We need a prosthetic ankle-foot for below-knee amputees, with a microprocessor that senses how they walk and sets how the ankle moves and resists. Prosthetists will sell it, fit it and send it back to us for service, so wearing parts must be renewable. Plan on 600 a year at a build cost under €3,200. We're a precision machining and small-moulding firm with two assemblers and no laminating room.

The heaviest wearer is 125 kg. Count on 1,470 N and 190 N m at the ankle at the peak of a step, and design for ISO 22675. It has to suit shoes from barefoot to a 50 mm heel, and barefoot the shank must still lean 5° forward. The ankle must go from free to locked within 20 ms, and a dead battery must never leave it limp. One charge lasts 24 hours of use. People wear it outdoors and in the wet: IP67, -10 to 45 °C, and a 1 m drop.

The top must be the standard male pyramid (17 mm across the top, 15° flanks, 25 mm dome radius), with room for a receiver to tilt 7° each way. The pyramid's base may sit at most 205 mm above the floor. The foot goes into a 25 cm foot shell with a cavity 235 mm long and 70 mm wide, and the part above the ankle has to stay within 80 mm wide and 140 mm front to back, to go under trousers. Mass without the shell: 1,490 g at most, because wearers feel every gram down there.

## Design

## What one step asks of the ankle

The heaviest step puts 190 N m on the ankle. With 1,470 N on the floor, that load sits 190/1.47 = 129 mm ahead of the axis.

I set neutral for a 9.5 mm heel, which pitches the foot 4°. That corresponds to a base of 9.5/sin 4° = 136 mm, so a 50 mm heel pitches it asin(50/136) = 21.6°, or 17.6° toe down from neutral. Barefoot uses 4° of toe-up travel before the shank leans at all. The range becomes 20° toe down and 10° toe up.

## Move the ankle, or only resist it

| Option | At the brief's limits | Verdict |
|---|---|---|
| Motor drive | 25 J a step over 3,000 steps is 21 Wh a day; a cell that fits holds 1.5 Ah × 3.7 V = 5.6 Wh | battery too large |
| Friction brake | two faces at 15 mm radius, friction 0.3: 190/(2 × 0.3 × 0.015) = 21 kN, released every step | too much force, and it gets wet |
| Rotary vane damper | one vane 12 × 35 mm at 14 mm radius: 32 MPa on straight seals and corners | leaks when locked |
| Linear hydraulic damper | round seals from stock; a closed valve locks it | chosen |

The wearer's weight moves the ankle. The electronics only set a valve.

## Fitting a damper under the pyramid

Foot, shank and damper form a triangle. The rod eye sits about 31 mm ahead of the ankle, and the cylinder's trunnions 53 mm behind and 89 mm above it. Upright, the damper's 140 mm from eye to upper rod end would reach 146 mm above the ankle, past the pyramid's base at 138 mm. Laid at 45° it stays near 105 mm.

The price is a lever that shrinks toe down:

| Position | Lever | Rod force at 190 N m | Oil pressure |
|---|---|---|---|
| 10° toe up | 26 mm | 7.3 kN | 193 bar |
| Neutral | 23 mm | 8.2 kN | 217 bar |
| 20° toe down | 16 mm | 11.7 kN | 310 bar |

With a 25 mm bore and 12 mm rods, the area is π/4 × (25² − 12²) = 378 mm². A 22 mm bore would bring 438 bar, beyond the 400 bar seals.

A single rod would displace 113 mm² × 11.2 mm = 1.27 ml each stroke, so a reservoir would have to take it up. A rod through both ends keeps the volume constant. Only heat and weeping need a compensator: a 9 mm floating piston in the hollow lower rod, with 12 mm of travel, or 0.76 ml. The ends of the damper's stroke are also the ankle's stops.

At its two O-ring grooves the tube is only 1 mm thick, but there the oil presses from both sides. Beyond them the thinnest wall is 1.8 mm: 31 MPa × 25/(2 × 1.8) = 215 MPa, or 108 MPa either way, against a fatigue limit of some 500 MPa for hardened 420 stainless.

The lower cap meets only the heel's load: 1,470 N × 51 mm = 75 N m, or 122 bar toe down. Its wall round the tube's end sees 12.2 MPa × 28.6/(2 × 2.7) = 65 MPa, and its thread 6.5 kN over 7.5 mm, about 12 MPa. Its 2.5 mm floor bends most: the same 6.5 kN round the 28.6 mm bore is 72 N/mm, which over the 2.3 mm to the nose gives about 6 × 72 × 2.3/2.5² = 159 MPa, against 200 to 230 MPa for two million steps. The sharp corner at the nose's foot need add only a quarter to reach 200 MPa, so it must get a radius and the floor more thickness; how much has to be worked out, and then tested. The cap is of 7075-T6, anodised because its bronze gland and the steel tube would corrode it in the wet; in steel it would weigh 37 g more.

## A valve that locks when the power goes

A small motor on a 0.5 mm screw would need five turns in under 20 ms, over 15,000 rpm from rest, and would stay put when power fails. A voice coil inside the piston moves a tubular spool directly. Coil and spool weigh about 7.6 g, so 2 N gives 263 m/s². It reaches its top speed of 300 mm/s in about 1 ms, and the full 2.5 mm takes about 9 ms. Sampling 200 times a second adds 5 ms.

A light spring shuts the spool without current, 0.5 mm past the two 1.5 mm orifices. The spool is a tube, so pressure doesn't push it either way. It is ground to its sleeve with 6 µm of play. Three grooves round its land even out the oil's pressure, which could otherwise pin it to one side, where the spring has only about 0.4 N to free it. Only the sleeve's relieved foot is pressed, so the ground bore keeps its size.

## Carrying 11.7 kN between foot and shank

Yoke and foot mount are milled from 7075-T6. Titanium would add fatigue margin, but the same volume weighs 1.58 times as much and costs far more to buy and cut. The cost aim and the mass limit both decide for aluminium.

The damper's force runs along each yoke arm's rear edge, so nothing is drilled there between the ankle cover's screws and the trunnion. One board post on that line carries a plain peg, and a pad thickens the arm round the trunnion. The foot mount has one deep web from the ears over the hub to the tail.

The trunnions screw in from the sides, so the damper comes out for service. Their bushes are the most heavily loaded: 11,700/(2 × 12 × 4.6) = 106 MPa, of 140 allowed while swinging. The rod eye's see 11,700/(2 × 10 × 8.1) = 72 MPa.

Under the pyramid, a steel cup of 36/31 mm carries strain gauges. The toe load gives 1,470 N × 148 mm = 218 N m, over a section modulus of 2,062 mm³: 106 MPa, or about 530 microstrain to measure. The blend at the cup's foot sees an estimated 500 MPa, still to be tested.

## What we make and what we buy

| Pieces | Material | Process, and what it asks |
|---|---|---|
| Foot springs | carbon-epoxy | bought as one bonded module, since we can't laminate |
| Yoke, foot mount | 7075-T6 | milled; inner corners take cutter radii |
| Rods, piston, tube, valve, pins, trunnions | 420 stainless | turned and ground; relief grooves at threads |
| Rod eye | 420 stainless | milled, bore ground |
| Load element, pyramid | 420 stainless | turned, then milled |
| Upper cap; lower cap; glands | 303 stainless; 7075-T6; phosphor bronze | turned; caps also milled, the lower one anodised |
| Nut plate, battery plate | 304 stainless; ABS | laser-cut |
| Housing, panels, top cap, ankle covers, bezel | PC-ABS | injection moulded; draft, even walls |
| Toe caps | TPU | injection moulded |
| Plugs, port cover, lug insert; keypad | EPDM; silicone | moulded |

Bushes, seals, voice coil, battery, charging socket and gauges are also bought.

## Water, wires and power

The covers drain at the ankle and don't seal. Boards, their plugs and the gauges are potted (the keypad board only over its wire joints), while battery, charging socket and vibration motor are sealed units.

The coil's lead leaves through a 3.5 mm bore in the upper rod. The angle sensor's lead climbs a groove in one arm. The inertial sensor's lead crosses the ankle in a loop, clipped to the arm's rear edge. Pin counts and plug series differ, so only the angle and inertial leads can be swapped, and they share a pin-out and a bus.

Awake, the electronics draw about 50 mA: 1,500 mAh/50 mA = 30 hours.

## Putting it together, and getting back in

1. Fit bushes, load element, pyramid and boards to the yoke.
2. Build and fill the damper, slide it in from the front and screw in the trunnions.
3. Fit the battery and the front panel with its keypad.
4. Join the foot at the ankle shaft, then press the pivot pin through the rod eye.
5. Bond in the angle sensor, plug in and try everything, then pot the two main boards.
6. Close the top cap, rear panel, housing halves and ankle covers.

Service reverses this, except that the bonded angle sensor stays in place and the ankle shaft comes out on the side away from it. Its end lies 1.4 mm inside the arm there, so it needs a tapped hole to be drawn by, which isn't in the model yet. The board potting peels off, and the keel bolts can be renewed from above.

## Check against the brief

| Target | Verdict |
|---|---|
| 125 kg, 1,470 N, 190 N m, ISO 22675 | missed if every step is taken locked fully toe down: weak spots below; the rest to be tested. The standard's static loads are higher than a step's and must be worked out too, first for the 400 bar seals |
| Heels 0 to 50 mm | met: 17.6° of 20° used |
| 5° forward lean barefoot | met: 6° |
| Locked within 20 ms | to be tested: about 14 ms before oil drag |
| Not limp without power | missed with dirty oil, and to be tested with cold oil and under pressure: the spring shuts the valve, but with only about 0.4 N. The grooves even out the oil's pressure, but 0.8 bar more on one side of the 6 × 8 mm land would still hold the spool at a friction of 0.1: 0.08 MPa × 48 mm² × 0.1 = 0.4 N. A filter on either side must keep dirt out, and its fineness, area and drag have to be worked out. The spring can grow only as far as the cell allows, since twice the force takes four times the power to hold the valve open |
| 24 h | missed on an aged cell in the cold: new and warm it lasts 30 h, but at 80% capacity 24 h, with no reserve; to be tested in the cold. The cell must grow to cover age, cold and any stronger spring, and the front panel must move ahead to make room; how far has to be worked out, and it costs grams |
| IP67, -10 to 45 °C, 1 m drop | to be tested |
| Pyramid's standard sizes | met: 15° flanks that span 17 mm at the top before its edge is broken, 25 mm dome radius |
| 7° receiver tilt | to be tested with receivers; the cap's 43 mm opening has a rolled edge |
| Base at most 205 mm up | met: 46 + 138 = 184 mm upright, 185 mm leaning forward |
| Shell cavity 235 × 70 mm | met: 228 × 65 mm |
| Upper part 80 × 140 mm | met: covers 72 × 110 mm, 126 mm long with the rod eye in front |
| 1,490 g | missed: about 375 g foot and mount + 510 g damper + 630 g shank = 1,515 g. The upper cap, about 99 g, must follow the lower one from steel to 7075-T6, at about a third of the weight. That saves about 65 g and leaves 40 g for all the other changes; the new total has to be worked out, and so do the cap's thin walls. At its flats it would see 31 MPa × 28.6/(2 × 2.1) = 211 MPa, against 200 to 230 MPa for two million steps, and the trunnion bushes' seats thin it further |
| Renewable wearing parts | not shown for the ankle bushes until their shaft can be drawn; met for the rest: the other bushes, rod and piston seals and keel bolts come out. The toe caps are bonded with a soft silicone adhesive that peels, and the plug before the compensator's O-ring is screwed in, since a hard bond and a pressed plug would keep both from being renewed |
| €3,200 | not costed; served by aluminium structure and the bought foot module. Bought parts, machining and the two assemblers' hours at 600 a year have to be added up before release |

The weak spots come from the short lever toe down. The foot mount is estimated at 230 MPa there, against 200 to 230 MPa for two million steps, and the yoke's rim round the trunnion on a high heel is just as close. The lower rod's threaded stud would exceed its fatigue limit if every step were taken locked fully toe down, and the blend under the rod's head would come within a tenth of its own. The rod eye must move up as well as ahead, for a longer lever (toe down, a millimetre square to the keel adds about four times as much as one along it), and the foot mount's web must deepen; how far has to be worked out for every step locked toe down, and it costs stroke and grams. On a 50 mm heel only 2.4° of toe-down travel remains; the buyer has to say how much a step needs there, and the stroke must grow if it is more. A broken lead locks the ankle at whatever angle it has. Toe down, that can trip the wearer, so the damper needs a bypass that opens by hand, to bring the ankle back to neutral, and springs shut. Its place and its seat, tight at 310 bar, have to be worked out.

None of the changes still to be worked out, here, in the table or before it, is in the model below yet, and all of them hold up its release.

design.py (build123d, millimetres) builds the pieces and their assembly, and ends with product, the parts list, where each made piece names the folder of its shop programs. Its other words: bodies: what moves as one, the first standing still; joins: how the copies of a body hold; joints: a tree, each at 0 in the pose drawn; holds_by: the pair that keeps a setting, or hand, or load; stops: copies that meet at the end of a range; loops: pins that close a linkage; springs: their two ends; cables: drawn only; order: each copy with the way it comes from, and how far; show: about six seconds of the product at work; stands: false if it is held, hung or bolted down; part_of: the larger machine; yearly: how many are made in a year; spec: the ratings, loads, sizes and flows of such a product; drives: what moves each axis; tools: tool points with their payload; tolerances: datums, sizes and fits that matter, by piece. Part 1 of 3:

FILE: design.py
"""Microprocessor-controlled hydraulic ankle on a carbon foot, size 25.

Foot, shank and damper form a triangle: the ankle A, the rod eye B and the cylinder's trunnions D.
A voice coil inside the piston moves a spool that throttles the oil; without current a spring shuts it, which locks the ankle.
X runs across, Y from toe to heel, Z up. Shank pieces are drawn about A, damper pieces along their axis.
"""

import functools
import math
from bisect import bisect
from itertools import accumulate

from build123d import *


# ---------------------------------------------------------------- axes
ANKLE_Z = 46  # A above the floor
LEAN = 6  # the shank leans forward; with the heel down this is the toe-up stop
TOE_UP, TOE_DOWN = 10, 20  # travel from neutral, which is a level pyramid on a 9.5 mm heel
TRAVEL = TOE_UP + TOE_DOWN
KEEL_SLOPE = 13
PIVOT_B = (-30.2, 9.6)  # along and above the keel, from A
PIVOT_D = (53, 89)  # behind and above A, in the shank


def turned_by(point, degrees):
    c, s = math.cos(math.radians(degrees)), math.sin(math.radians(degrees))
    return point[0] * c - point[1] * s, point[0] * s + point[1] * c


B_IN_SHANK = turned_by(PIVOT_B, KEEL_SLOPE - LEAN)
SHORT = math.dist(B_IN_SHANK, PIVOT_D)  # B to D, toe up
STROKE = round(math.dist(turned_by(B_IN_SHANK, TRAVEL), PIVOT_D) - SHORT, 2)
DAMPER_ANGLE, STEEPEST = (math.degrees(math.atan2(PIVOT_D[1] - z, PIVOT_D[0] - y)) for y, z in (B_IN_SHANK, turned_by(B_IN_SHANK, TRAVEL)))
FLATTEST = STEEPEST + LEAN - KEEL_SLOPE - TRAVEL  # the damper against the keel, toe down
SHORTEST_LEVER = math.hypot(*PIVOT_D) * math.sin(math.atan2(*PIVOT_D[::-1]) - math.radians(STEEPEST))  # of the damper about A, toe down

MOUNT = Pos(0, 0, ANKLE_Z) * Rot(KEEL_SLOPE, 0, 0)
SHANK = Pos(0, 0, ANKLE_Z) * Rot(LEAN, 0, 0)
ROD_IN_SHANK = Pos(0, *B_IN_SHANK) * Rot(DAMPER_ANGLE - 90, 0, 0)
ROD = SHANK * ROD_IN_SHANK
CYLINDER = ROD * Pos(0, 0, SHORT)
SIDES = (1, -1)
EDGE = 0.4  # lead-in chamfers
ABOUT = "about"  # marks a point of an outline as the centre of a circle that the outline wraps
PRESS = 0.02  # interference of press fits in metal
FINE, RELIEF = 0.75, 1.5  # pitch of the damper's thin-walled threads; width of the groove at a thread's end
LEAD_IN = 2.8  # length of a seal's lead-in over its depth, 20 degrees

# ---------------------------------------------------------------- foot springs; outlines are (a, b, corner radius)
KEEL_DROP, KEEL_T, KEEL_CHAMFER, KEEL_CROWN = 15, 8, 0.8, 45  # top face below A, thickness at the clamp, edge, radius of the rear end
TONGUE_Y, TONGUE_TOP, TOE_Y = -146, 10.1, -115.5  # the springs' tips and, behind them, the toe caps' rear faces
BOND = [(TONGUE_Y, 7.4), (-120, 6.3)]  # keel and sole plate lie on each other here
BOND_LAYER = [(8, -117), (27, -117), (25.5, -52), (3, -52), (3, -99)]  # and are bonded across their gap here
SOLE_SIDE = [(TONGUE_Y, 5.2), (-96, -1.0, 165), (-22, 13.5, 150), (51, -0.9, 60), (66, 1.2), (66, 5.6), (51.5, 3.5, 55), (-22, 18.7, 155), (-92, 3.6, 150), *BOND[::-1]]
SOLE_CHAMFER = 0.6
TONGUE = [(1.5, -101), (7, -114), (7.5, TONGUE_Y, 2), (23.5, TONGUE_Y, 3), (28.3, -134, 30), (30, TOE_Y), (31.5, TOE_Y)]
KEEL_TONGUE = [(x, turned_by((y, TONGUE_TOP - ANKLE_Z), -KEEL_SLOPE)[0], *r) for x, y, *r in TONGUE]
KEEL_PLAN = [(1.5, -11, 1.4), *KEEL_TONGUE, (31.5, -98, 300), (25.5, -16, 300), (24.5, 35.5, 9), (0, 46)]  # along the slope
SOLE_PLAN = [(1.5, -50, 1.4), *TONGUE, (31.5, -92, 300), (25, -12, 300), (24, 61, 11), (2, 63.5, 1), (2, 5, 1.9)]
BOLT_X, BOLT_Y, BOLT_D, BOLT_L, BOLT_HOLE = 7.5, 29, 8, 25, 8.5  # keel bolts
NUT_PLATE, NUT_PLATE_R = (32, 16, 6.35), 7  # under the keel
TOE_WAY = 5  # the toe caps slide on along a line that rises by this angle
TOE = Pos(0, TOE_Y, 5) * Rot(-TOE_WAY, 0, 0)
TOE_PLAN = [(4.5, TOE_Y), (5, -166, 2.5), (22, -159, 30), (32.5, -134, 45), (32.5, TOE_Y)]
TOE_SIDE = [(TOE_Y + 2, 0.2), (-141, 2.6, 200), (-170, 9.4), (-170, 16.6), (-142, 10.9, 160), (TOE_Y + 2, 10.7)]
TOE_ROUND = 1.8
TOE_CORE = ([(-161, 9.7), (-145, 5.8), (-145, 9.9), (-161, 11.1)], [(8.2, -161), (13, -161), (22.5, -145), (7.9, -145)])  # side and plan

# ---------------------------------------------------------------- foot mount and pivots
MOUNT_HALF, WEB_HALF, HUB_HALF = 21.5, 15.1, 12
EAR_IN, EAR_OUT, EAR_R = 10.7, 19.5, 9.5
MOUNT_TOP, MOUNT_END, TAIL_FRONT = -4.5, 37.5, 13
EAR_TIP, EAR_CHIN = (-16.3, 5), (-28.5, -10.2, 9)
EAR_SIDE = [EAR_CHIN, (-16.2, -12.6), (-11.2, -6.2, 3), EAR_TIP, (*PIVOT_B, EAR_R, ABOUT)]
RIB = [(20.5, MOUNT_TOP, 3.3), (1.5, 15, 8)]  # from the tail up to the hub
# One deep web runs from the ears over the hub to the tail: the rated step gives 190 MPa at most in neutral, and 230 locked toe down
WEB_SIDE = [EAR_CHIN, (-17, -12.6, 3.3), (-13, -KEEL_DROP), (MOUNT_END + 1, -KEEL_DROP), (MOUNT_END + 1, MOUNT_TOP), *RIB, (-9, 19.5, 15), (-23, 17.9, 40), (*PIVOT_B, EAR_R, ABOUT)]
MOUNT_PLAN = [(MOUNT_HALF, -45), (MOUNT_HALF, 24.5, 4), (9, MOUNT_END, 8)]
YOKE_ROOM, ROOM_BLEND = [(-12.3, 26, 7), (-12.3, -12.4, 12), (11.8, -12.4, 12), (38, 5.5, 7), (38, 26, 7)], 3  # beside the hub
BRIDGE_FRONT, EYE_ROOM, EYE_BLEND, EYE_CORNER = -28, (-16.8, -2.6), 3.2, 4.8  # the ears are joined under and behind the rod eye
TROUGH_D, TROUGH_LIFT = 15.9, 1.3  # for the rod, toe down
EAR_POCKET = [(-17.4, 4, 1.3), (-28, -6.5, 1.3), (-23.9, -9.2, 1.3), (-17.4, -10.4, 1.3), (-13.9, -5.5, 1.3)]
EAR_POCKET_DEEP, POCKET_SLOPE, EAR_CHAMFER = 3.5, (1.6, 30), 1.2  # the pocket's mouth: depth and angle
RAMP_AT, RAMP_TURN, RAMP_ANGLE = (-23.8, 0), 44.5, 30  # where the ear has widened to the mount's full width
DIMPLE_AT, DIMPLE_D = (20, -11.3), 5
IMU_AT = (4.5, 21)  # across and down the rib
SHAFT_D, SHAFT_HALF, SHAFT_PLAY, SHAFT_FLAT = 12, 20.6, 0.02, (4, 0.6)
SET_SCREW, SET_SCREW_DIP, SET_SCREW_WAY = (4, 6), 15, (4.2, 14, 30)  # from the front, under the rod eye, where the hub carries least; its clear way: diameter, from, to
# Bushes lined with PTFE fabric, which bears 140 MPa while it swings. The rated step gives 41, 51 and 74 MPa in neutral, and 61, 72 and 106 locked toe down.
ANKLE_BUSH, PIVOT_BUSH, TRUNNION_BUSH = (SHAFT_D, 14, 9, 20), (10, 12, 9, 18), (12, 14, 6, 20)  # bore, outside, length, flange
FLANGE_T, BUSH_LEAD = 1, 0.6
MAGNET_D, MAGNET_H = 9, 4
PIN_D, PIN_HALF, PIN_HOLE, PIN_SCREW = PIVOT_BUSH[0], 18, (5, 0.8, 9.2, 10.5), (5, 8, 12, 1)  # the end screws: thread, length, head, its height
PIN_SEATS, PIN_PRESS, PIN_STEP = (10.1, 9.9), 0.03, EAR_IN - 0.1  # the right and the left ear's bore
PIN_CAP_D, PIN_CAP_H = 12.4, 1.2
TRUNNION_THREAD, TRUNNION_HEAD, TRUNNION_TIP, TRUNNION_KEY, TRUNNION_HOLE = 14, (17, 0.6), 11.5, (8, 4.5), (3, 0.5, 10.5, 11.5)
EYE_R, EYE_HALF, EYE_BASE, EYE_SEAT = 9.5, 9.5, 10.2, 20
EYE_NECK, EYE_FLATS, EYE_WELL = 12.6, 11.2, 8.1  # the well lies round the waist of the rod's stud
LUG_HALF, LUG_SLOT, LUG_R, LUG_AT, LUG_BROW = 7, 4.8, 6.8, (-2.7, -12), -11.5
EYE_VENT, INSERT_VENT = (-4, 2), (-7, 1.2)  # place and diameter: the hollow rod breathes between the bushes and through the insert

# ---------------------------------------------------------------- damper
BORE, TUBE_D, CAP_D, CAP_FLATS, NOSE_HEX = 25, 30, 34, 32.8, 24
LAND_PLAY, PILOT_PLAY, GLAND_BORE = 0.3, 0.03, 12.04  # the two glands guide the rods, and the piston floats on its ring
ROD_D, ROD_NECK, NECK_L, ROD_FLATS, ROD_END, ROD_END_L, VENT_D, LEAD_BORE = 12, 11, 5, 10, 8, 13.5, 2.2, 3.5
WAIST_D, WAIST_L, WAIST_R, WAIST_SLOPE = 5.8, 7, 0.8, 1.6  # between the stud's thread and its shoulder
PISTON_L, CAP_FLOOR = 55, 9  # between the two stop faces; upper stop face below D
TUBE_L = PISTON_L + STROKE
PISTON_AT = SHORT - CAP_FLOOR - PISTON_L  # the lower stop face, from B
PISTON = ROD * Pos(0, 0, PISTON_AT)
SKIRT, PILOT_D, PILOT_L, TUBE_THREAD = 13, 28.6, 5.5, 13.5
TUBE_GROOVE = (27, 1.3, 1.6)  # diameter, width, from the end
UPPER_WEB, LOWER_WEB, SEAL_D, SEAL_L, SEAL_ROOM, BUSH_SEAT = 4.5, 2.5, 18, 4.5, 5, 5.1
RING_THREAD, RING_HOLES = 21, (2, 8.3, 2.5)  # of the glands and the ring nut; for a pin spanner: diameter, radius, depth
GLAND_L, GLAND_NOSE, WIPER_GROOVE = 8.1, 2, (13.6, 1.3, 5.6)
FILL_R, FILL_DEEP, FILL_WAY, FILL_BALL = 13, 7, 2, 2.4
HEAD_D, HEAD_L, HEAD_HOLES, HEAD_HOLE_R, HEAD_PILOT = 22, 7, 2, 7.2, (16.5, 1.7)  # the pilot's bore and height
HEAD_BLEND = 2  # radius from the lower rod into its head, through which every step passes
LAND_L, RING_GROOVE, CAN_D, GALLERY_D, GALLERY_L, PORT_Z, PORT_D = 14.2, (20.1, 2.2, 10.8), 23, 18, 2, 16.5, 3
MOTOR_Z, MOTOR_D, MOTOR_L, MOTOR_VENTS, CAN_BORE = 22, 19, 18, 2.5, 19.2
LID_Z, LID_SKIRT, LID_GROOVE, NUT_L, UPPER_ROD_L = 50.5, 16.6, (17.6, 1.3, 46), 4.3, 31
FEED_D, FEED_L, LEAD_ROOM = 5, 4, (14, 2)
SLEEVE_D, SLEEVE_NECK, SLEEVE_TOP, SLEEVE_LIP, SLEEVE_FLANGE, ORIFICE_D = 9, 8, 38, (5.1, 1), 11, 1.5
SLEEVE_FOOT, SLEEVE_RELIEF, SLEEVE_GROOVE = 12.5, (6.4, 14), (10.6, 1.3, 19.2)  # pressed up to here; the bore is wider up to here; the piston's groove for its O-ring
SPOOL_D, SPOOL_PLAY, SPOOL_LAND, SPOOL_STEM, SPOOL_BORE, SPOOL_END, SPOOL_MOVE = 6, 0.006, 8, 4.6, 3, 4, 1.25
SPOOL_GROOVES = (5.4, 0.3, (3.5, 5, 6.5))  # diameter, width, from the edge that shuts; they even out the oil's pressure round the spool, and never reach the orifices
COIL_Z, COIL_PLATE = MOTOR_Z + MOTOR_L + SPOOL_MOVE, 2.5  # the coil's end plate: underside and thickness
VALVE_SPRING = (5.7, 0.35, 9, 18)  # outside, wire, coils, free length: 0.4 N shut, 0.64 N open
# The compensator holds 0.76 ml. Drawn as filled at 20 C, it has 0.32 ml for heat (to 60 C) and 0.45 ml for cold (0.23 ml to -10 C) and weeping.
ROOM_D, ROOM_END, SPRING_ROOM, SPRING_SEAT = 9, -16, 7.2, -31
PLUG_L, PLUG_HEAD, CHECK_D, PLUG_HOLES = 5, (11, 1), 2.5, 1.9
PLUG_THREAD, PLUG_RELIEF, PLUG_KEY = (10, 0.5), 1, (2, 3.3, 1.5)  # the thread is wider than the O-ring that passes it; holes for a pin spanner: diameter, radius, depth
FLOAT_Z, FLOAT_L, FLOAT_GROOVE, FLOAT_STUB, FLOAT_HOLE = -11, 6, (6.35, 2, 2), (4.8, 4), (2, 0.4, 3.7, 4.5)
COMPENSATOR_SPRING = (6.8, 0.9, 12, 32)  # 12 N empty, 39 N full
SADDLE_Z, SADDLE_SIZE, SADDLE_FACE, SADDLE_SEAT, SADDLE_SCREWS, SADDLE_POST_D = -38, (19, 28), 16.6, 19.4, (6.6, 11), 4.4

# ---------------------------------------------------------------- yoke, load element and what they carry
YOKE_HALF, ARM_IN, BOSS_IN, BOSS_R = 22, 17.5, 13.05, 11
YOKE_FRONT, YOKE_TOP, ROOF, TAB_T = -3, 113, 102, 4
PAD_HALF, PAD_R, POST_HALF, TRUNNION_R = 24.7, 10, 23, 12
PAD_FRONT, PAD_CHAMFER, PAD_PLAY = 44, 2, 0.5  # the pad rings the trunnion's cone out to the arm's rear edge, where it is chamfered under the housing
WEB_ROOM = (16, -10.4)  # half width and depth, for the foot mount's web
COVER_SCREWS = [(-12, 8), (12, 9.5)]
ARM_EDGE = [(36, 47, 40), (56, 70, 30)]
YOKE_SIDE = [(0, 0, BOSS_R, ABOUT), (21, 17, 40), *ARM_EDGE, (*PIVOT_D, TRUNNION_R, ABOUT), (52, YOKE_TOP), (YOKE_FRONT, YOKE_TOP), (YOKE_FRONT, 42, 60), (-7.5, 13, 6.5), (-17, 9.2, 3)]
ROOF_END, FORK_R, BOSS_TOP = 40.5, 6.5, 17
# The damper's force runs along each arm's rear edge, from ankle to trunnion. Nothing pierces the arm there, and it is thickened: inside behind the lower cap, outside round the trunnion.
ARM_FRONT, ARM_REAR, ARM_STEP = [(ARM_IN, 28, 20)], [(15.5, 34, 20), (15.5, 57), (ARM_IN, 66, 20)], 20.5  # the inner face (x, z) ahead of the step and behind it
PAD_SIDE = [(PAD_FRONT, 64, 3), (54, 64), (*PIVOT_D, TRUNNION_R, ABOUT), (60, YOKE_TOP + 1), (PAD_FRONT, YOKE_TOP + 1), (PAD_FRONT, 98, 20), (*PIVOT_D, PAD_R, ABOUT), (PAD_FRONT, 80, 20)]
CAP_SCREWS, CAP_EAR = [(26.5, 2.5), (27.5, 47)], 5  # on ears that stand out past the boards
CABLE_SLOT_AT, CABLE_SLOT = (3.2, 88), (15, 5)  # middle; length and width
LEAD_D, LEAD_GROOVE = 1.2, (38, 2.6, 1.2)  # a jacketed lead; its groove: up to, width, depth
CLIP_SIZE, CLIP_AT, CLIP_EYE = (6, 5, 3.2), (18.75, 8), (1.4, 1.7)  # on the right arm's rear edge: across and along it; bore and height
BOARD_AT, BOARD_SIZE, BOARD_HOLES, BOARD_T = (25, 84), (34, 38), (14, 16), 1
POST_D, PEG_D = 5, 2.3
ANGLE_BOARD_D, ANGLE_FACE, PUCK_D, PUCK_SEAT, PUCK_TOP = 15, 23.3, 16.2, 21.1, 24.8  # the angle board, cast into a puck
IMU_BOARD = (13, 8)
POT_RIM, POT_OVER, POT_THIN = 0.8, 3.3, 1.6  # potting: round a board, over one with sockets, over one without
PLATE_Z, PLATE_T, PLATE_SCREWS, PLATE_X = (59, 104), 1.5, (64, 100), (YOKE_HALF + ARM_IN) / 2
BATTERY_SIZE, BATTERY_Z, TAPE_T, BUZZER_AT = (34, 46, 11), 80, 0.3, (-7, 90)
AXIS_Y = 19  # the pyramid's axis behind A
FLANGE_W, FLANGE_H, FLANGE_SCREWS = 44, 5, 17.5
CUP_D, CUP_BORE, CUP_TOP, CUP_T, CUP_BLEND, SPIGOT_H = 36, 31, 127.5, 5, 1.2, 1.5
DOME_SCREWS, GAUGE_Z, GAUGE_POT = 10, 121.3, 40

# ---------------------------------------------------------------- pyramid: the standard prosthetic male adapter, R25 dome, 15 degree flanks
PYRAMID_Z, PYRAMID_H, PYRAMID_TOP, FLANK, NECK_R = 138, 11.3, 17, 15, 4
DOME_R, DOME_D, DOME_TOP, CORNER_D, PYRAMID_BORE = 25, 40.5, 23, 19.6, 10

# ---------------------------------------------------------------- skin; rows are (z, half width, front, rear, widest at, fullness front, rear)
WALL, LAP, SEAM, SEAM_DRAFT = 2.4, 2.5, 0.2, 0.014
WAIST = [(2, 25.1, -35.5, 38, 3, 2.35, 3.4), (12, 25.1, -32, 43, 3, 2.35, 3.4), (21, 25.2, -27.4, 49.5, 3, 2.4, 3.5), (30, 25.5, -25.6, 52, 4, 2.25, 3.4), (39, 26, -25.5, 55, 5, 2.15, 3.4), (48, 26.7, -25.7, 61, 6, 2.1, 3.4), (56, 27.5, -26, 66, 8, 2.05, 3.4)]
CREASE = (60.5, 30.8, -26.2, 68, 19, 2.1, 3.2)
CREASE_DROP, CREASE_RUN = 7, (-8, 10)  # the crease sinks toward the front seam
CALF = [(72, 32.2, -26.7, 72.5, 22, 2.1, 3.05), (86, 33.4, -27.4, 75.2, 24, 2.15, 2.95), (99, 34, -28.4, 75.5, 24, 2.2, 2.95), (112, 34.3, -29.2, 75.5, 24, 2.2, 2.95)]
FRONT_SEAM = [(-36, 109), (-28, 103.6), (-22.6, 98), (-16.3, 89.5), (-9.8, 78), (-5.3, 65.5), (-3, 52.5), (-4.4, 41), (-8.2, 28.5), (-13, 14.5), (-18.5, 5.5)]
REAR_SEAM = [(84, 79), (66, 70), (54, 64), (40, 57.8), (32.5, 53.3), (26.8, 46.8), (22.5, 36), (20.2, 25), (19.3, 16), (19.3, 8)]
REAR_LIP = [(20.2, 10), (25.5, 16), (33, 20.6), (43, 22.6), (62, 25)]
FRONT_LIP = [(18, 10), (18, 12.3), (15.8, 16.5, 2), (9, 17.6, 12)]
LAP_FROM, LIP_PLAY, REAR_TOP = 18, 0.8, 75.2
CAP_EDGE = [(-40, 108.3), (-26, 107.7), (-16, 106.3), (-5.5, 103.2), (8.5, 96.7), (17, 91.4), (22, 89.9), (27, 91), (34, 94), (44, 98.6), (54, 102.2), (64, 104.2), (76, 104.6), (90, 104.6)]
CAP_ROW = (36, -32.3, 77.5, 24, 2.2, 3.15)
CAP_WALL, INSERT_HOLE, CAP_BOSS, CAP_RIB = 3.2, 3, 5.8, 1.5
CAP_ARCH = [(-33, 4.8), (-15, 2.2), (5, 0.5), (24, 0), (35, 0.6), (45, 2), (54, 4.4), (62, 7.8), (70, 11.8), (78, 16)]  # how far the rim sinks, along y
RIM = [(0.5, 120), (0.8, 122.3), (1.7, 124.7), (3.2, 126.8), (4.8, 127.8), (6, 127.4)]  # inset, height at the middle
DECK = [(0.35, 130.2), (0.7, 132.6), (0.92, 133.9), (1, 134.1)]  # share of the way to the ring, height
RING_R, OPENING_D, OPENING_ROUND = 21.2, 43, 1.2
PORT_Y, PORT_WELL, PORT_FLOOR, PORT_TOP, PORT_TILT, NOTCH_W, NOTCH_Y = -13.8, 16.6, 122, 129.8, 24, 9, -24.8
PORT_COVER_D, SOCKET_D, SOCKET_FLANGE = 15.4, 8, 10.2
PORT_LIP = (1.5, 2.2)  # undercut for a fingernail: depth and height
COVER_SIDE = [(-5, -12.5, 4), (-19.3, 7.5, 0.8), (-13.2, 14.6, 0.8), (0, 10, 26), (19.1, 15.4, 0.8), (16.5, 6.5, 12), (5.5, -12.5, 6)]
COVER_BACK, COVER_FACE, COVER_WALL, HOUSING_FOOT, TAB_FOOT = 23.7, 27, 1.4, 10.5, 4
COVER_BAND = [(-22, 12), (-9, 7.2), (2, 5.8), (10, 7), (24, 11)]  # the flat face ends here, and slopes in to the housing
COVER_NOSE = [(COVER_FACE + 0.3, -9), (COVER_FACE - 2.5, -21), (30, -21), (30, -9)]  # in plan, the front end turns in
SIDE_PLUG_D, SIDE_PLUG_FLOOR, SIDE_PLUG_TOP, SIDE_PLUG_TILT = 12, 27.6, 31.4, 14
BEZEL = [(0, 38), (10.5, 38, 10), (11.8, 88.5, 5), (0, 91.5)]
KEYS = [(0, 43.5), (6.2, 43.5, 5.9), (7.2, 83.5, 2.5), (0, 85.6)]
KEY_GAPS = [(71.2, 72.6), (60, 57.8)]  # height at the sides and in the middle
KEY_Z = (50.5, 65, 78.5)
BEZEL_PROUD, KEYPAD_BACK, KEYPAD_SCREWS = 0.8, -19.8, (40.6, 88.4)
GATE_POST = (-10.7, 83)  # behind the bezel
KEY_BOARD, KEY_BOARD_Z, KEY_BOSS = (19, 54), 64.6, 4
KEY_WEB, SWITCH_ROOM, PLUNGER = (0.9, 1.3, 0.5), (7, 2.8), (3, 2.2)  # web: reach, height over the board, thickness

# ---------------------------------------------------------------- sockets on the boards: the mouth (x, y), the way it faces and the series
# Each lead has a series or a pin count of its own. Only the angle and the inertial lead can change places: they have one pin-out and share one bus.
JST_SH, PICO_EZMATE = (1, 1.5), (1.2, 0.9)  # the contacts' pitch, and their height above the board
PLUG_DEEP = 5  # the contacts lie so far in from the edge
MAIN_PLUGS = {"power": (-17, 8.6, 180, JST_SH), "valve": (-17, -0.8, 180, JST_SH), "keypad": (-17, -9.2, 180, PICO_EZMATE),
              "gauges": (-2.5, 19, 90, JST_SH), "angle": (-5.5, -19, 270, JST_SH), "inertial": (5, -19, 270, JST_SH)}
POWER_PLUGS = {"main": (17, 8.6, 0, JST_SH), "vibrator": (17, 0.5, 0, PICO_EZMATE), "battery": (17, -7.5, 0, JST_SH), "socket": (3, 19, 90, JST_SH)}
VALVE_PLUGS = {"main": (-9.5, 0, 180, JST_SH), "coil": (-2.5, 14, 90, PICO_EZMATE)}
KEYPAD_PADS, ANGLE_PADS, INERTIAL_PADS, PAD_PITCH = (6.5, 7.4, 0), (0, 4.9, 90), (4.6, 0, 0), 1.4


# ---------------------------------------------------------------- sketch and loft helpers
def outline(points):
    """A face in XY through (a, b), (a, b, corner radius) or, anticlockwise, round (a, b, radius, ABOUT)."""
    edges, ends, points = [], [], list(points)
    for k in [k for k, p in enumerate(points) if p[-1] == ABOUT][::-1]:
        centre, r = Vector(*points[k][:2]), points[k][2]
        spokes = [Vector(*points[(k + way) % len(points)][:2]) - centre for way in (-1, 1)]
        a, b = (math.atan2(v.Y, v.X) + way * math.acos(r / v.length) for v, way in zip(spokes, (1, -1)))
        step = (b - a) % math.tau / 2
        rim = [centre + Vector(math.cos(a + n * step), math.sin(a + n * step)) * r for n in range(3)]
        edges.append(Edge.make_three_point_arc(*rim))
        points[k : k + 1] = [(rim[0].X, rim[0].Y, 0), (rim[2].X, rim[2].Y)]
    for before, p, after in zip([points[-1], *points], points, [*points[1:], points[0]]):
        here = Vector(*p[:2])
        if len(p) == 2 or not p[2]:
            ends.append((here, here if len(p) == 2 else None))
            continue
        u, v = ((Vector(*q[:2]) - here).normalized() for q in (before, after))
        half = math.radians(u.get_angle(v)) / 2
        ends.append((here + u * (p[2] / math.tan(half)), here + v * (p[2] / math.tan(half))))
        edges.append(Edge.make_three_point_arc(ends[-1][0], here + (u + v).normalized() * (p[2] / math.sin(half) - p[2]), ends[-1][1]))
    edges += [Edge.make_line(a[1], b[0]) for a, b in zip(ends, [*ends[1:], ends[0]]) if a[1] is not None]
    return upright(Face(Wire(edges)))


def upright(face):
    return face if face.normal_at().Z > 0 else -face


def both_sides(half, crown=None):
    """A half outline and its mirror image; a last point on the middle line is rounded by crown."""
    side = [p for p in half if p[0]]
    tip = [(*half[-1][:2], crown)] if crown else []
    return [*side, *tip, *((-p[0], *p[1:]) for p in side[::-1])]


def region(curve, *corners):
    """A face bounded by a spline and straight lines through the corners."""
    run = [curve[-1], *corners, curve[0]]
    return upright(Face(Wire([Edge.make_spline([Vector(*p) for p in curve]), *(Edge.make_line(a, b) for a, b in zip(run, run[1:]))])))


def beside(curve, by):
    """The points of a curve, moved to its left."""
    ways = [(Vector(*b) - Vector(*a)).normalized() for a, b in zip([curve[0], *curve], [*curve[1:], curve[-1]])]
    return [(p[0] - by * w.Y, p[1] + by * w.X) for p, w in zip(curve, ways)]


def across(face, x0=-50, x1=50, lean=(0, 0)):
    """A side outline (y, z), extruded from x0 to x1; it may lean for draft, about the housing's side."""
    way = Vector(1, *lean)
    return Solid.extrude(Pos(way * (x0 - CREASE[1])) * (Plane.YZ.offset(CREASE[1]) * face), way * (x1 - x0))


def lengthwise(face, y0, y1):
    """A front outline (x, z), extruded from y0 to y1."""
    return Solid.extrude(Plane.XZ.offset(-y0) * face, (0, y1 - y0, 0))


def turned(*profile):
    """A solid of revolution about Z through (diameter, z)."""
    return Solid.revolve(Plane.XZ * outline([(p[0] / 2, *p[1:]) for p in profile]), 360, Axis.Z)


def drilled(d, depth, point=118):
    """A drilled hole from z = 0 down, with the drill's cone."""
    return turned((0, 0), (d, 0), (d, -depth), (0, -depth - d / 2 / math.tan(math.radians(point / 2))))


def tapped(d, pitch, thread, depth):
    """A blind tapped hole from z = 0 down."""
    core = round(d - pitch, 1) if d > 3 else d - pitch
    return drilled(core, depth).fuse(Solid.make_cylinder(d / 2, thread, Plane.XY.offset(-thread)))


def facing(side, x, y=0, z=0):
    """A place on the right (1) or left (-1) whose Z points outward."""
    return Location(Plane((side * x, y, z), x_dir=(0, side, 0), z_dir=(side, 0, 0)))


def into(frame):
    """The matrix that takes a shape into a frame's coordinates."""
    return Matrix(frame.inverse().wrapped.Transformation())


def mirrored(part):
    with BuildPart() as twin:
        add(mirror(part, Plane.YZ, mode=Mode.PRIVATE))
    return twin.part


def revolved(*profile):
    with BuildPart() as piece:
        with BuildSketch(Plane.XZ):
            add(outline([(p[0] / 2, *p[1:]) for p in profile]))
        revolve(axis=Axis.Z)
    return piece.part


def between(table, at):
    """Reads a table of (a, b) at a."""
    k = min(max(bisect([p[0] for p in table], at), 1), len(table) - 1)
    (a0, b0), (a1, b1) = table[k - 1], table[k]
    return b0 + (b1 - b0) * (at - a0) / (a1 - a0)


def section(half, front, rear, widest, full_front, full_rear, steps=8):
    """Points (x, y) of the right half of a level section, from front to rear; both ends lean for draft."""
    points = []
    for end, power in ((front, full_front), (rear, full_rear)):
        turns = [k * math.pi / 400 for k in range(201)]
        fine = [(x := half * math.sin(t) ** (2 / power), widest + (end - widest) * (1 - 0.02 * x / abs(end - widest)) * abs(math.cos(t)) ** (2 / power)) for t in turns]
        run = [0, *accumulate(math.dist(a, b) for a, b in zip(fine, fine[1:]))]
        quarter = [tuple(between(list(zip(run, column)), run[-1] * k / steps) for column in zip(*fine)) for k in range(steps + 1)]
        points += quarter[-2::-1] if points else quarter
    return points


def ring(points, height, whole=True):
    """The section as edges, at a height that may vary with y."""
    right = [Vector(x, y, height(y) if callable(height) else height) for x, y in points]
    ways = [Vector(way, 0.02, 0) * (b - a).length for way, a, b in ((1, *right[:2]), (-1, *right[-2:]))]
    edge = Edge.make_spline(right, ways, parameters=list(range(len(right))), scale=False)
    return Wire([edge, edge.mirror(Plane.YZ) if whole else Edge.make_line(right[-1], right[0])])


def lofted(*bands):
    """A solid from bands of sections; a crease lies where two bands meet."""
    faces = [face for band in bands for face in Shell.make_loft(band, ruled=len(band) == 2).faces()]
    solid = Solid(Shell([*faces, Face(bands[0][0]), Face(bands[-1][-1])]))
    return solid.fix() if solid.volume > 0 else Solid(solid.wrapped.Reversed()).fix()


@functools.cache
def skin(inset=0.0):
    """The shank's outer body, or one that lies inset under it."""
    rows = [*WAIST, CREASE, *CALF]
    wires = []
    for k, (z, half, front, rear, *rest) in enumerate(rows):
        a, b = rows[max(k - 1, 0)], rows[min(k + 1, len(rows) - 1)]
        w, f, r = (inset * math.hypot(1, (b[i] - a[i]) / (b[0] - a[0])) for i in (1, 2, 3))
        sink = CREASE_DROP * max(0, 1 - abs(z - CREASE[0]) / 36)
        level = z + inset * (0.4 * (k in (len(WAIST) - 1, len(WAIST))) + (k == len(rows) - 1) - (k == 0))

        def height(y):
            t = min(max((y - CREASE_RUN[0]) / (CREASE_RUN[1] - CREASE_RUN[0]), 0), 1)
            return level - sink * (1 - t * t * (3 - 2 * t))

        wires.append(ring(section(half - w, front + f, rear - r, *rest), height))
    step = len(WAIST)
    return lofted(wires[:step], wires[step - 1 : step + 1], wires[step:])


def cap_section(inset, share=0.0):
    """The top cap's plan, inset, and drawn by share toward the ring round the dome."""
    half, front, rear, *rest = CAP_ROW
    plan = section(half - inset, front + inset, rear - inset, *rest, steps=12)
    rounds = [(RING_R * math.sin(t := math.atan2(x, AXIS_Y - y)), AXIS_Y - RING_R * math.cos(t)) for x, y in plan]
    return [(x + (u - x) * share, y + (v - y) * share) for (x, y), (u, v) in zip(plan, rounds)]


def arched(z, share=0.0):
    """A height that sinks to front and rear; at the rear the rim flattens."""

    def height(y):
        flat = 0.06 * max(between(CAP_ARCH, y) - 5, 0) * max(RIM[-1][1] - z - 2.5, 0)
        return z - (1 - share) * between(CAP_ARCH, y) + flat

    return height


@functools.cache
def cap_body():
    hem = [ring(cap_section(inset), lambda y: between(CAP_EDGE, y) + up) for inset, up in ((2.2, -1.5), (0.6, 0.4), (0, 2.4))]
    rim = [ring(cap_section(inset), arched(z)) for inset, z in RIM]
    deck = [ring(cap_section(RIM[-1][0], share), arched(z, share)) for share, z in DECK]
    return lofted([ring(cap_section(3), 80), hem[0]], hem, [hem[-1], rim[0]], rim, [rim[-1], *deck])


@functools.cache
def cap_room(wall=CAP_WALL):
    under = 0.75 * wall
    shoulder = [ring(cap_section(wall + inset), arched(z - under)) for inset, z in ((0.5, 122), (1.2, 125), (3.2, 127.2))]
    deck = [ring(cap_section(wall + 3.2, share), arched(z - under, share)) for share, z in (DECK[0], DECK[1], DECK[3])]
    return lofted([ring(cap_section(wall - 0.2), 78), shoulder[0]], shoulder, [shoulder[-1], *deck])


def under_cap(up=0.0, draft=0.0):
    return across(region([(y, z + up) for y, z in CAP_EDGE], (CAP_EDGE[-1][0], -30), (CAP_EDGE[0][0], -30)), lean=(0, draft))


def drafted(face, lean):
    """A side outline across the shank, which leans for draft on either side."""
    right = across(face, 0, 48, lean)
    return right.fuse(right.mirror(Plane.YZ))


def before_seam(by=0.0):
    """All that lies ahead of the front seam, moved back by so much."""
    curve = beside(FRONT_SEAM, by)
    return drafted(region(curve, (curve[-1][0] - 5, -5), (-50, -5), (-50, curve[0][1])), (-SEAM_DRAFT / 2, -SEAM_DRAFT))


def behind_seam(by=0.0):
    curve = beside(REAR_SEAM, -by)
    return drafted(region(curve, (curve[-1][0], -5), (95, -5), (95, curve[0][1])), (SEAM_DRAFT / 2, -SEAM_DRAFT))


def block(x0=-60, x1=60, y0=-80, y1=120, z0=-40, z1=160):
    return Solid.make_box(x1 - x0, y1 - y0, z1 - z0, Plane((x0, y0, z0)))


def grown(face, by):
    return upright(Face(face.outer_wire().offset_2d(by)))


def tapered(plane, face, height, draft=1.0):
    """An outline on a plane that narrows by the draft as it rises."""
    return Solid.extrude_taper(plane * face, plane.z_dir * height, draft)


# ---------------------------------------------------------------- foot
def on_keel(along, below):
    y, z = turned_by((along, -KEEL_DROP - below), KEEL_SLOPE)
    return y, z + ANKLE_Z


KEEL_SIDE = [(TONGUE_Y, TONGUE_TOP), (*on_keel(-100, 0), 230), on_keel(50, 0), on_keel(50, KEEL_T), (*on_keel(-10, KEEL_T), 300), (-90, between(BOND, -90), 230), BOND[0]]


def keel_side():
    """The keel is drawn along its slope, about A."""
    return [(*turned_by((y, z - ANKLE_Z), -KEEL_SLOPE), *r) for y, z, *r in KEEL_SIDE]


def spring_plate(side, plan, crown=None):
    with BuildPart() as plate:
        add(across(outline(side)))
        extrude(outline(both_sides(plan, crown)), amount=40, both=True, mode=Mode.INTERSECT)
    return plate.part


def keel_rim(keel):
    """The top edges from toe cap to toe cap, round the heel."""
    tops = [f for f in keel.faces() if f.normal_at().Z > 0.9]
    edges = [e for f in tops for e in f.outer_wire().edges() if sum(e in g.edges() for g in tops) == 1]
    return [e for e in edges if e.center().Y > KEEL_TONGUE[-1][1] + 0.1 and (abs(e.center().X) > 20 or e.center().Y > 0)]


def make_keel():
    with BuildPart() as keel:
        add(spring_plate(keel_side(), KEEL_PLAN, KEEL_CROWN))
        chamfer(keel_rim(keel), KEEL_CHAMFER)
        with Locations(*((side * BOLT_X, BOLT_Y) for side in SIDES)):
            Hole(BOLT_HOLE / 2, 40)
    return keel.part


def make_sole_plate():
    with BuildPart() as sole:
        add(spring_plate(SOLE_SIDE, SOLE_PLAN))
        tops = [f for f in sole.faces() if f.normal_at().Z > 0.9]
        rim = [e for f in tops for e in f.outer_wire().edges() if sum(e in g.edges() for g in tops) == 1]
        chamfer([e for e in rim if e.center().Y > TOE_Y and (abs(e.center().X) > 20 or e.center().Y > SOLE_PLAN[-3][1])], SOLE_CHAMFER)
        gap = across(outline([*KEEL_SIDE[:-3:-1], KEEL_SIDE[-3][:2], *((y, z - 1) for y, z, *_ in SOLE_SIDE[-4:])]))
        add([gap & Solid.extrude(outline([(side * x, y) for x, y in BOND_LAYER]), (0, 0, 30)) for side in SIDES])
    return sole.part


def make_nut_plate():
    with BuildPart() as plate:
        with BuildSketch():
            RectangleRounded(*NUT_PLATE[:2], NUT_PLATE_R)
            with Locations(*((side * BOLT_X, 0) for side in SIDES)):
                Circle(BOLT_D / 2, mode=Mode.SUBTRACT)
        extrude(amount=-NUT_PLATE[2])
    return plate.part


@functools.cache
def toe_cap_body():
    with BuildPart() as body:
        add(across(outline(TOE_SIDE)))
        extrude(Pos(0, 0, -5) * outline([(TOE_PLAN[0][0], TOE_Y + 1), *TOE_PLAN[1:-1], (TOE_PLAN[-1][0], TOE_Y + 1)]), amount=30, mode=Mode.INTERSECT)
        fillet([e for e in body.edges() if e.center().Y < TOE_Y and abs(e.tangent_at(0.5).Z) < 0.5], TOE_ROUND)
        split(bisect_by=Plane.XZ.offset(-TOE_Y))
    return body.part


@functools.cache
def toe_cap_pocket():
    """The room of the two springs' tongues, cored on into the tip."""
    mouth = TOE_Y + 1
    high = (across(outline(KEEL_SIDE)) & block(y0=mouth, y1=mouth + 0.01)).bounding_box().max.Z
    side = [SOLE_SIDE[0], (mouth, between([p[:2] for p in SOLE_SIDE[:2]], mouth)), (mouth, high), KEEL_SIDE[0]]
    plan = [(TONGUE[1][0], mouth), *TONGUE[2:5], (TONGUE[5][0] + 0.1, mouth)]
    tongue, core = (across(outline(a)) & Solid.extrude(Pos(0, 0, -5) * outline(b), (0, 0, 30)) for a, b in ((side, plan), TOE_CORE))
    return tongue.fuse(core)


def make_right_toe_cap():
    with BuildPart() as cap:
        add(toe_cap_body().transform_shape(into(TOE)))
        add(toe_cap_pocket().transform_shape(into(TOE)), mode=Mode.SUBTRACT)
    return cap.part


def make_left_toe_cap():
    return mirrored(make_right_toe_cap())


# ---------------------------------------------------------------- foot mount and pivots
def ear_ramp(side):
    """What is cut from the ear's outer face ahead of the ramp."""
    plane = Plane((side * MOUNT_HALF, *RAMP_AT), x_dir=(0, *turned_by((0, 1), RAMP_TURN)), z_dir=(0, *turned_by((side, 0), RAMP_TURN)))
    step = MOUNT_HALF - EAR_OUT
    run = step / math.tan(math.radians(RAMP_ANGLE))
    wedge = outline([(-run, step), (run, -step), (run, -6), (40, -6), (40, step)])
    flip = plane.y_dir.X * side < 0
    return Solid.extrude(plane.offset(-40) * (mirror(wedge, Plane.XZ, mode=Mode.PRIVATE).face() if flip else wedge), plane.z_dir * 80)


def blended(shape, axis, radius):
    """A room whose floor, its lowest face along the axis, is blended into its walls."""
    return shape.fillet(radius, shape.faces().sort_by(axis)[0].edges())


def ear_slot(back, corner):
    return outline(both_sides([(EAR_IN, -60), (EAR_IN, back, corner)]))


def ear_pocket():
    """The right ear's pocket, with its sloping mouth."""
    deep, angle = POCKET_SLOPE
    mouth = [Plane.YZ.offset(MOUNT_HALF - deep + rise) * grown(outline(EAR_POCKET), rise * math.tan(math.radians(angle)) + 0.01) for rise in (0, deep + 1)]
    return across(outline(EAR_POCKET), MOUNT_HALF - EAR_POCKET_DEEP, 30).fuse(Solid.make_loft([f.outer_wire() for f in mouth], ruled=True))


TROUGH = Pos(0, *PIVOT_B) * Rot(FLATTEST, 0, 0) * Pos(0, 0, TROUGH_LIFT)
SET_SCREW_AXIS = Rot(90 + SET_SCREW_DIP, 0, 0)

def make_foot_mount():
    with BuildPart() as narrow:
        add(across(outline(EAR_SIDE), -EAR_OUT, EAR_OUT))
        chamfer([e for e in narrow.edges() if abs(e.center().X) > EAR_OUT - 0.01 and e.center().Y < EAR_TIP[0] - 2 and e.center().Z > -10.5], EAR_CHAMFER)
    with BuildPart() as mount:
        add(across(outline(EAR_SIDE), -MOUNT_HALF, MOUNT_HALF))
        for side in SIDES:
            add(ear_ramp(side), mode=Mode.SUBTRACT)
        add(narrow.part)
        add([across(outline(WEB_SIDE), -WEB_HALF, WEB_HALF), block(-MOUNT_HALF, MOUNT_HALF, TAIL_FRONT, MOUNT_END + 1, -KEEL_DROP, MOUNT_TOP)])
        extrude(Pos(0, 0, -20) * outline(both_sides(MOUNT_PLAN)), amount=50, mode=Mode.INTERSECT)
        for room in (blended(across(outline(YOKE_ROOM), HUB_HALF, 30), Axis.X, ROOM_BLEND), ear_pocket()):
            add([room, room.mirror(Plane.YZ)], mode=Mode.SUBTRACT)
        extrude(Pos(0, 0, -20) * ear_slot(BRIDGE_FRONT, EYE_BLEND), amount=50, mode=Mode.SUBTRACT)
        add(blended(Solid.extrude(Pos(0, 0, EYE_ROOM[1]) * ear_slot(EYE_ROOM[0], EYE_CORNER), (0, 0, 30)), Axis.Z, EYE_BLEND - 0.03), mode=Mode.SUBTRACT)
        add(TROUGH * lengthwise(outline([(TROUGH_D / 2, 12), (-TROUGH_D / 2, 12), (0, 0, TROUGH_D / 2, ABOUT)]), 0, 45), mode=Mode.SUBTRACT)
        for side, seat in zip(SIDES, PIN_SEATS):
            with Locations(facing(side, MOUNT_HALF, *DIMPLE_AT)):
                add(turned((0, 0), (DIMPLE_D, 0), (0, -DIMPLE_D / 2 / math.tan(math.radians(60)))), mode=Mode.SUBTRACT)
            with Locations(facing(side, HUB_HALF)):
                CounterSinkHole(SHAFT_D / 2, SHAFT_D / 2 + EDGE, HUB_HALF, 90)
            with Locations(facing(side, PIN_HALF, *PIVOT_B)):
                add(turned((0, 3), (PIN_CAP_D, 3), (PIN_CAP_D, 0), (seat + 0.6, 0), (seat, -0.3), (seat, -PIN_HALF), (0, -PIN_HALF)), mode=Mode.SUBTRACT)
        with Locations(*((side * BOLT_X, BOLT_Y) for side in SIDES)):
            Hole(BOLT_HOLE / 2)
        with Locations(SET_SCREW_AXIS * Pos(0, 0, SET_SCREW_WAY[2])):
            add([drilled(SET_SCREW[0], SET_SCREW_WAY[2]), drilled(SET_SCREW_WAY[0], SET_SCREW_WAY[2] - SET_SCREW_WAY[1])], mode=Mode.SUBTRACT)
    return mount.part


def make_ankle_shaft():
    d, end = SHAFT_D - SHAFT_PLAY, SHAFT_HALF
    with BuildPart() as shaft:
        add(turned((0, -end), (d - 2 * EDGE, -end), (d, EDGE - end), (d, end - EDGE), (d - 2 * EDGE, end), (MAGNET_D, end), (MAGNET_D, end - MAGNET_H), (0, end - MAGNET_H)))
        add(block(y1=SHAFT_FLAT[1] - SHAFT_D / 2, z0=-SHAFT_FLAT[0] / 2, z1=SHAFT_FLAT[0] / 2), mode=Mode.SUBTRACT)
    return shaft.part


def pin_steps():
    """The pivot pin's ground outline (diameter, z): left seat, journal and right seat."""
    (right, left), d = (seat + PIN_PRESS for seat in PIN_SEATS), PIN_D - SHAFT_PLAY
    return [(left, EDGE - PIN_HALF), (left, -EAR_IN), (d, -PIN_STEP + EDGE), (d, PIN_STEP), (right, EAR_IN + EDGE), (right, PIN_HALF - EDGE)]


def make_pivot_pin():
    """Stepped, so that it passes the rod eye's bushes and is then pressed into both ears at once: it holds them square and can't fret in them. Its two end screws keep it there."""
    steps, end = pin_steps(), PIN_HALF
    with BuildPart() as pin:
        add(turned((0, -end), (steps[0][0] - 2 * EDGE, -end), *steps, (steps[-1][0] - 2 * EDGE, end), (0, end)))
        with Locations((0, 0, end), Location((0, 0, -end), (180, 0, 0))):
            add(tapped(*PIN_HOLE), mode=Mode.SUBTRACT)
    return pin.part


TRUNNION_ROOT = TRUNNION_THREAD - 1.3
TRUNNION_NECK = PAD_HALF - (TRUNNION_HEAD[0] - TRUNNION_THREAD) / 2


def make_trunnion():
    """Screwed into a yoke arm at 40 N m: its cone centres it and clamps it with 13 kN, which holds 51 N m shut against the 39 of a step locked toe down.
    Hardened through, so its socket bears the key (830 MPa at the corners, of 1300). The small thread takes the housing's screw. Drawn with z out from the middle."""
    nose, root, (head, proud), (key, deep) = TRUNNION_BUSH[0] - SHAFT_PLAY, TRUNNION_ROOT, TRUNNION_HEAD, TRUNNION_KEY
    neck, top = TRUNNION_NECK, PAD_HALF + proud
    with BuildPart() as trunnion:
        add(turned((0, TRUNNION_TIP), (nose - 2 * EDGE, TRUNNION_TIP), (nose, TRUNNION_TIP + EDGE), (nose, ARM_IN), (root, ARM_IN), (TRUNNION_THREAD, ARM_IN + 0.65),
                   (TRUNNION_THREAD, neck - RELIEF), (root, neck - RELIEF), (root, neck), (TRUNNION_THREAD, neck), (head, PAD_HALF), (head, top), (0, top)))
        with BuildSketch(Plane.XY.offset(top)):
            RegularPolygon(key / 2 + 0.03, 6, major_radius=False)
        extrude(amount=-deep, mode=Mode.SUBTRACT)
        with Locations((0, 0, top)):
            Hole(key / 2, deep + 0.5)
            add(tapped(*TRUNNION_HOLE), mode=Mode.SUBTRACT)
    return trunnion.part


def make_pin_cap():
    d = PIN_CAP_D - 0.1
    return revolved((0, 0), (d, 0), (d, PIN_CAP_H, 0.6), (0, PIN_CAP_H))


def eye_neck():
    with BuildSketch() as neck:
        Circle(EYE_NECK / 2)
        Rectangle(EYE_NECK + 1, EYE_FLATS, mode=Mode.INTERSECT)
    return neck.face()


def make_rod_eye():
    roof, bore = LUG_AT[0] - LUG_R, PIVOT_BUSH[1]
    with BuildPart() as eye:
        Cylinder(EYE_R, 2 * EYE_HALF, rotation=(0, 90, 0))
        with BuildSketch(Plane.YZ) as side:
            Circle(EYE_R)
            add(outline([(roof, 0), (*LUG_AT, LUG_R, ABOUT), (LUG_AT[0] + LUG_R, 0)]))
            Rectangle(EYE_FLATS, EYE_BASE, align=(Align.CENTER, Align.MIN))
            fillet(side.vertices().filter_by(lambda v: -EYE_R < v.Y < -1 and v.X > 0 or 1 < v.Y < EYE_R), 3.3)
        extrude(amount=LUG_HALF, both=True)
        extrude(eye_neck(), amount=EYE_SEAT)
        add(block(-LUG_SLOT, LUG_SLOT, z1=LUG_BROW), mode=Mode.SUBTRACT)
        with Locations((0, 0, EYE_SEAT)):
            CounterBoreHole(ROD_END / 2, EYE_WELL / 2, WAIST_L, EYE_SEAT)
        with Locations((0, EYE_VENT[0], 0)):
            add(Solid.make_cylinder(EYE_VENT[1] / 2, -LUG_BROW, Plane.XY.offset(LUG_BROW)), mode=Mode.SUBTRACT)
        for side in SIDES:
            with Locations(facing(side, EYE_HALF)):
                CounterSinkHole(bore / 2, bore / 2 + BUSH_LEAD, EYE_HALF, 90)
    return eye.part


def make_lug_insert():
    """A rubber bumper, which also shields the vent of the hollow rod."""
    back = LUG_BROW - 0.05
    with BuildPart() as insert:
        with Locations((0, *LUG_AT)):
            Cylinder(LUG_R - 0.3, 2 * LUG_SLOT - 0.06, rotation=(0, 90, 0))
        split(bisect_by=Plane.XY.offset(back), keep=Keep.BOTTOM)
        with BuildSketch(Plane.XY.offset(back)):
            SlotCenterPoint((0, (EYE_VENT[0] + INSERT_VENT[0]) / 2), (0, EYE_VENT[0]), 2)
        extrude(amount=-0.8, mode=Mode.SUBTRACT)
        with Locations((0, INSERT_VENT[0], back)):
            Hole(INSERT_VENT[1] / 2)
    return insert.part


# ---------------------------------------------------------------- damper; the piston's pieces are drawn from its lower stop face
SHOULDER = EYE_SEAT - PISTON_AT
MOTOR_TOP = MOTOR_Z + MOTOR_L
COIL_STOP = COIL_Z + COIL_PLATE + SPOOL_MOVE
FEED_Z = COIL_STOP + LEAD_ROOM[1]
RING_CORE, TUBE_CORE = (round(d - 1.08 * FINE, 1) for d in (RING_THREAD, TUBE_D))  # the female threads are wider than the seals that pass them


def stud_waist():
    """From the stud's thread to the rim of its shoulder: (diameter, z, corner radius)."""
    return [(ROD_END, SHOULDER - WAIST_L), (WAIST_D, SHOULDER - WAIST_L + WAIST_SLOPE, WAIST_R), (WAIST_D, SHOULDER, WAIST_R), (ROD_NECK, SHOULDER)]


def make_lower_rod():
    """A spanner on its neck holds it while the eye is tightened to 13 N m, which clamps the shoulder with 9 kN.
    The stud's long waist gives, so that the eye's neck takes 73% of each step: the thread's stress swings by 44 MPa either way in neutral, and by 63 locked toe down."""
    d, tip, root = ROD_D - 0.03, SHOULDER - ROD_END_L, HEAD_D - 1.4
    well, floor, plug_end, pilot, top = PLUG_HEAD[0] + 0.2, HEAD_L - PLUG_HEAD[1], HEAD_L - PLUG_L, GALLERY_D - PILOT_PLAY, HEAD_L + HEAD_PILOT[1]
    with BuildPart() as rod:
        add(turned((VENT_D, tip), (ROD_END - 1.4, tip), (ROD_END, tip + 0.7), *stud_waist(), (ROD_NECK, SHOULDER + NECK_L), (d, SHOULDER + NECK_L + 0.5 * LEAD_IN), (d, 0, HEAD_BLEND),
                   (root, 0), (HEAD_D, 0.7), (HEAD_D, HEAD_L - 0.7), (root, HEAD_L), (pilot, HEAD_L), (pilot, top - 0.3), (pilot - 0.6, top), (HEAD_PILOT[0], top), (HEAD_PILOT[0], HEAD_L),
                   (well, HEAD_L), (well, floor), (PLUG_THREAD[0], floor), (PLUG_THREAD[0], plug_end), (ROOM_D + 0.6, plug_end), (ROOM_D, plug_end - 0.3 * LEAD_IN), (ROOM_D, ROOM_END), (SPRING_ROOM, ROOM_END), (SPRING_ROOM, SPRING_SEAT), (VENT_D, SPRING_SEAT)))
        with BuildSketch(Plane.XY.offset(HEAD_L)):  # oil ways, which also take the pin spanner
            with PolarLocations(HEAD_HOLE_R, 4):
                Circle(HEAD_HOLES / 2)
        extrude(amount=-HEAD_L - HEAD_BLEND, mode=Mode.SUBTRACT)
        flat = block(x0=ROD_FLATS / 2, z0=tip, z1=SHOULDER + NECK_L - 0.5)
        add([flat, flat.mirror(Plane.YZ)], mode=Mode.SUBTRACT)
    return rod.part


def make_piston():
    """Sealed in the tube by its glide ring. Its can holds the voice coil and the upper rod's foot."""
    land, seat, (groove, wide, at), relief = BORE - LAND_PLAY, HEAD_L + GALLERY_L, RING_GROOVE, LID_Z - 1
    ring, ring_wide, ring_at = SLEEVE_GROOVE
    with BuildPart() as piston:
        add(turned((HEAD_D, 0.5), (land - 2 * EDGE, 0.5), (land, 0.5 + EDGE), (land, at), (groove, at), (groove, at + wide), (land, at + wide), (land, LAND_L), (CAN_D, LAND_L + 0.8), (CAN_D, PISTON_L),
                   (RING_THREAD, PISTON_L), (RING_THREAD, relief), (RING_CORE, relief), (CAN_BORE, relief - LEAD_IN * (RING_CORE - CAN_BORE) / 2), (CAN_BORE, MOTOR_Z),
                   (SLEEVE_D, MOTOR_Z), (SLEEVE_D, ring_at + ring_wide), (ring, ring_at + ring_wide), (ring, ring_at), (SLEEVE_D, ring_at),
                   (SLEEVE_D, seat + EDGE), (SLEEVE_D + 2 * EDGE, seat), (GALLERY_D, seat), (GALLERY_D, HEAD_L), (HEAD_D, HEAD_L)))
        with Locations((0, 0, PORT_Z)):
            Cylinder(PORT_D / 2, BORE, rotation=(90, 0, 0), mode=Mode.SUBTRACT)
    return piston.part


def make_upper_rod():
    """Its foot is the can's lid. It is pushed in without turning, so the coil's lead isn't wound up, and seats on the magnet.
    Toe down, its full diameter still stands 0.8 out of the gland."""
    d, foot, top, (groove, wide, at) = ROD_D - 0.03, CAN_BORE - PILOT_PLAY, PISTON_L + UPPER_ROD_L, LID_GROOVE
    return revolved((FEED_D, FEED_Z), (LEAD_ROOM[0], FEED_Z), (LEAD_ROOM[0], COIL_STOP), (LID_SKIRT, COIL_STOP), (LID_SKIRT, MOTOR_TOP), (foot - 0.6, MOTOR_TOP), (foot, MOTOR_TOP + 0.5),
                    (foot, at), (groove, at), (groove, at + wide), (foot, at + wide), (foot, LID_Z), (d, LID_Z),
                    (d, top - 0.5 * LEAD_IN), (d - 1, top), (LEAD_BORE + 1, top), (LEAD_BORE, top - 0.5), (LEAD_BORE, FEED_Z + FEED_L), (FEED_D, FEED_Z + FEED_L))


def make_lead_potting():
    """Fills the upper rod from the feedthrough to its mouth: it covers the pins and their joints, and grips the lead."""
    top = PISTON_L + UPPER_ROD_L
    return revolved((0, FEED_Z + FEED_L), (LEAD_BORE, FEED_Z + FEED_L), (LEAD_BORE, top - 0.5), (LEAD_BORE + 1, top), (0, top))


def ring_screw(*profile):
    """A threaded ring with two holes for a pin spanner in its top face."""
    d, radius, deep = RING_HOLES
    with BuildPart() as piece:
        add(turned(*profile))
        with Locations(*((side * radius, 0, max(p[1] for p in profile)) for side in SIDES)):
            add(drilled(d, deep), mode=Mode.SUBTRACT)
    return piece.part


def make_ring_nut():
    """Clamps the upper rod and the magnet in the piston."""
    bore = ROD_D + 0.3
    return ring_screw((bore, 0), (RING_THREAD - 1, 0), (RING_THREAD, 0.5), (RING_THREAD, NUT_L), (bore, NUT_L))


def make_valve_sleeve():
    """Only its foot is pressed, and there the bore is relieved, so the ground bore keeps its size. Above, it slips into the piston, and an O-ring seals it."""
    foot, d, seat, (lip, thick), (relief, relieved) = SLEEVE_D + PRESS, SLEEVE_D - SHAFT_PLAY, HEAD_L + GALLERY_L, SLEEVE_LIP, SLEEVE_RELIEF
    with BuildPart() as sleeve:
        add(turned((relief, seat - 1), (SLEEVE_FLANGE, seat - 1), (SLEEVE_FLANGE, seat), (foot, seat), (foot, SLEEVE_FOOT), (d, SLEEVE_FOOT + EDGE), (d, PORT_Z - 2), (SLEEVE_NECK, PORT_Z - 2), (SLEEVE_NECK, PORT_Z + 2), (d, PORT_Z + 2),
                   (d, MOTOR_Z - 0.5 * LEAD_IN), (SLEEVE_NECK, MOTOR_Z), (SLEEVE_NECK, SLEEVE_TOP), (lip, SLEEVE_TOP), (lip, SLEEVE_TOP - thick), (SPOOL_D, SLEEVE_TOP - thick), (SPOOL_D, relieved + 0.12), (relief, relieved)))
        with Locations((0, 0, PORT_Z)):
            Cylinder(ORIFICE_D / 2, SLEEVE_FLANGE, rotation=(90, 0, 0), mode=Mode.SUBTRACT)
    return sleeve.part
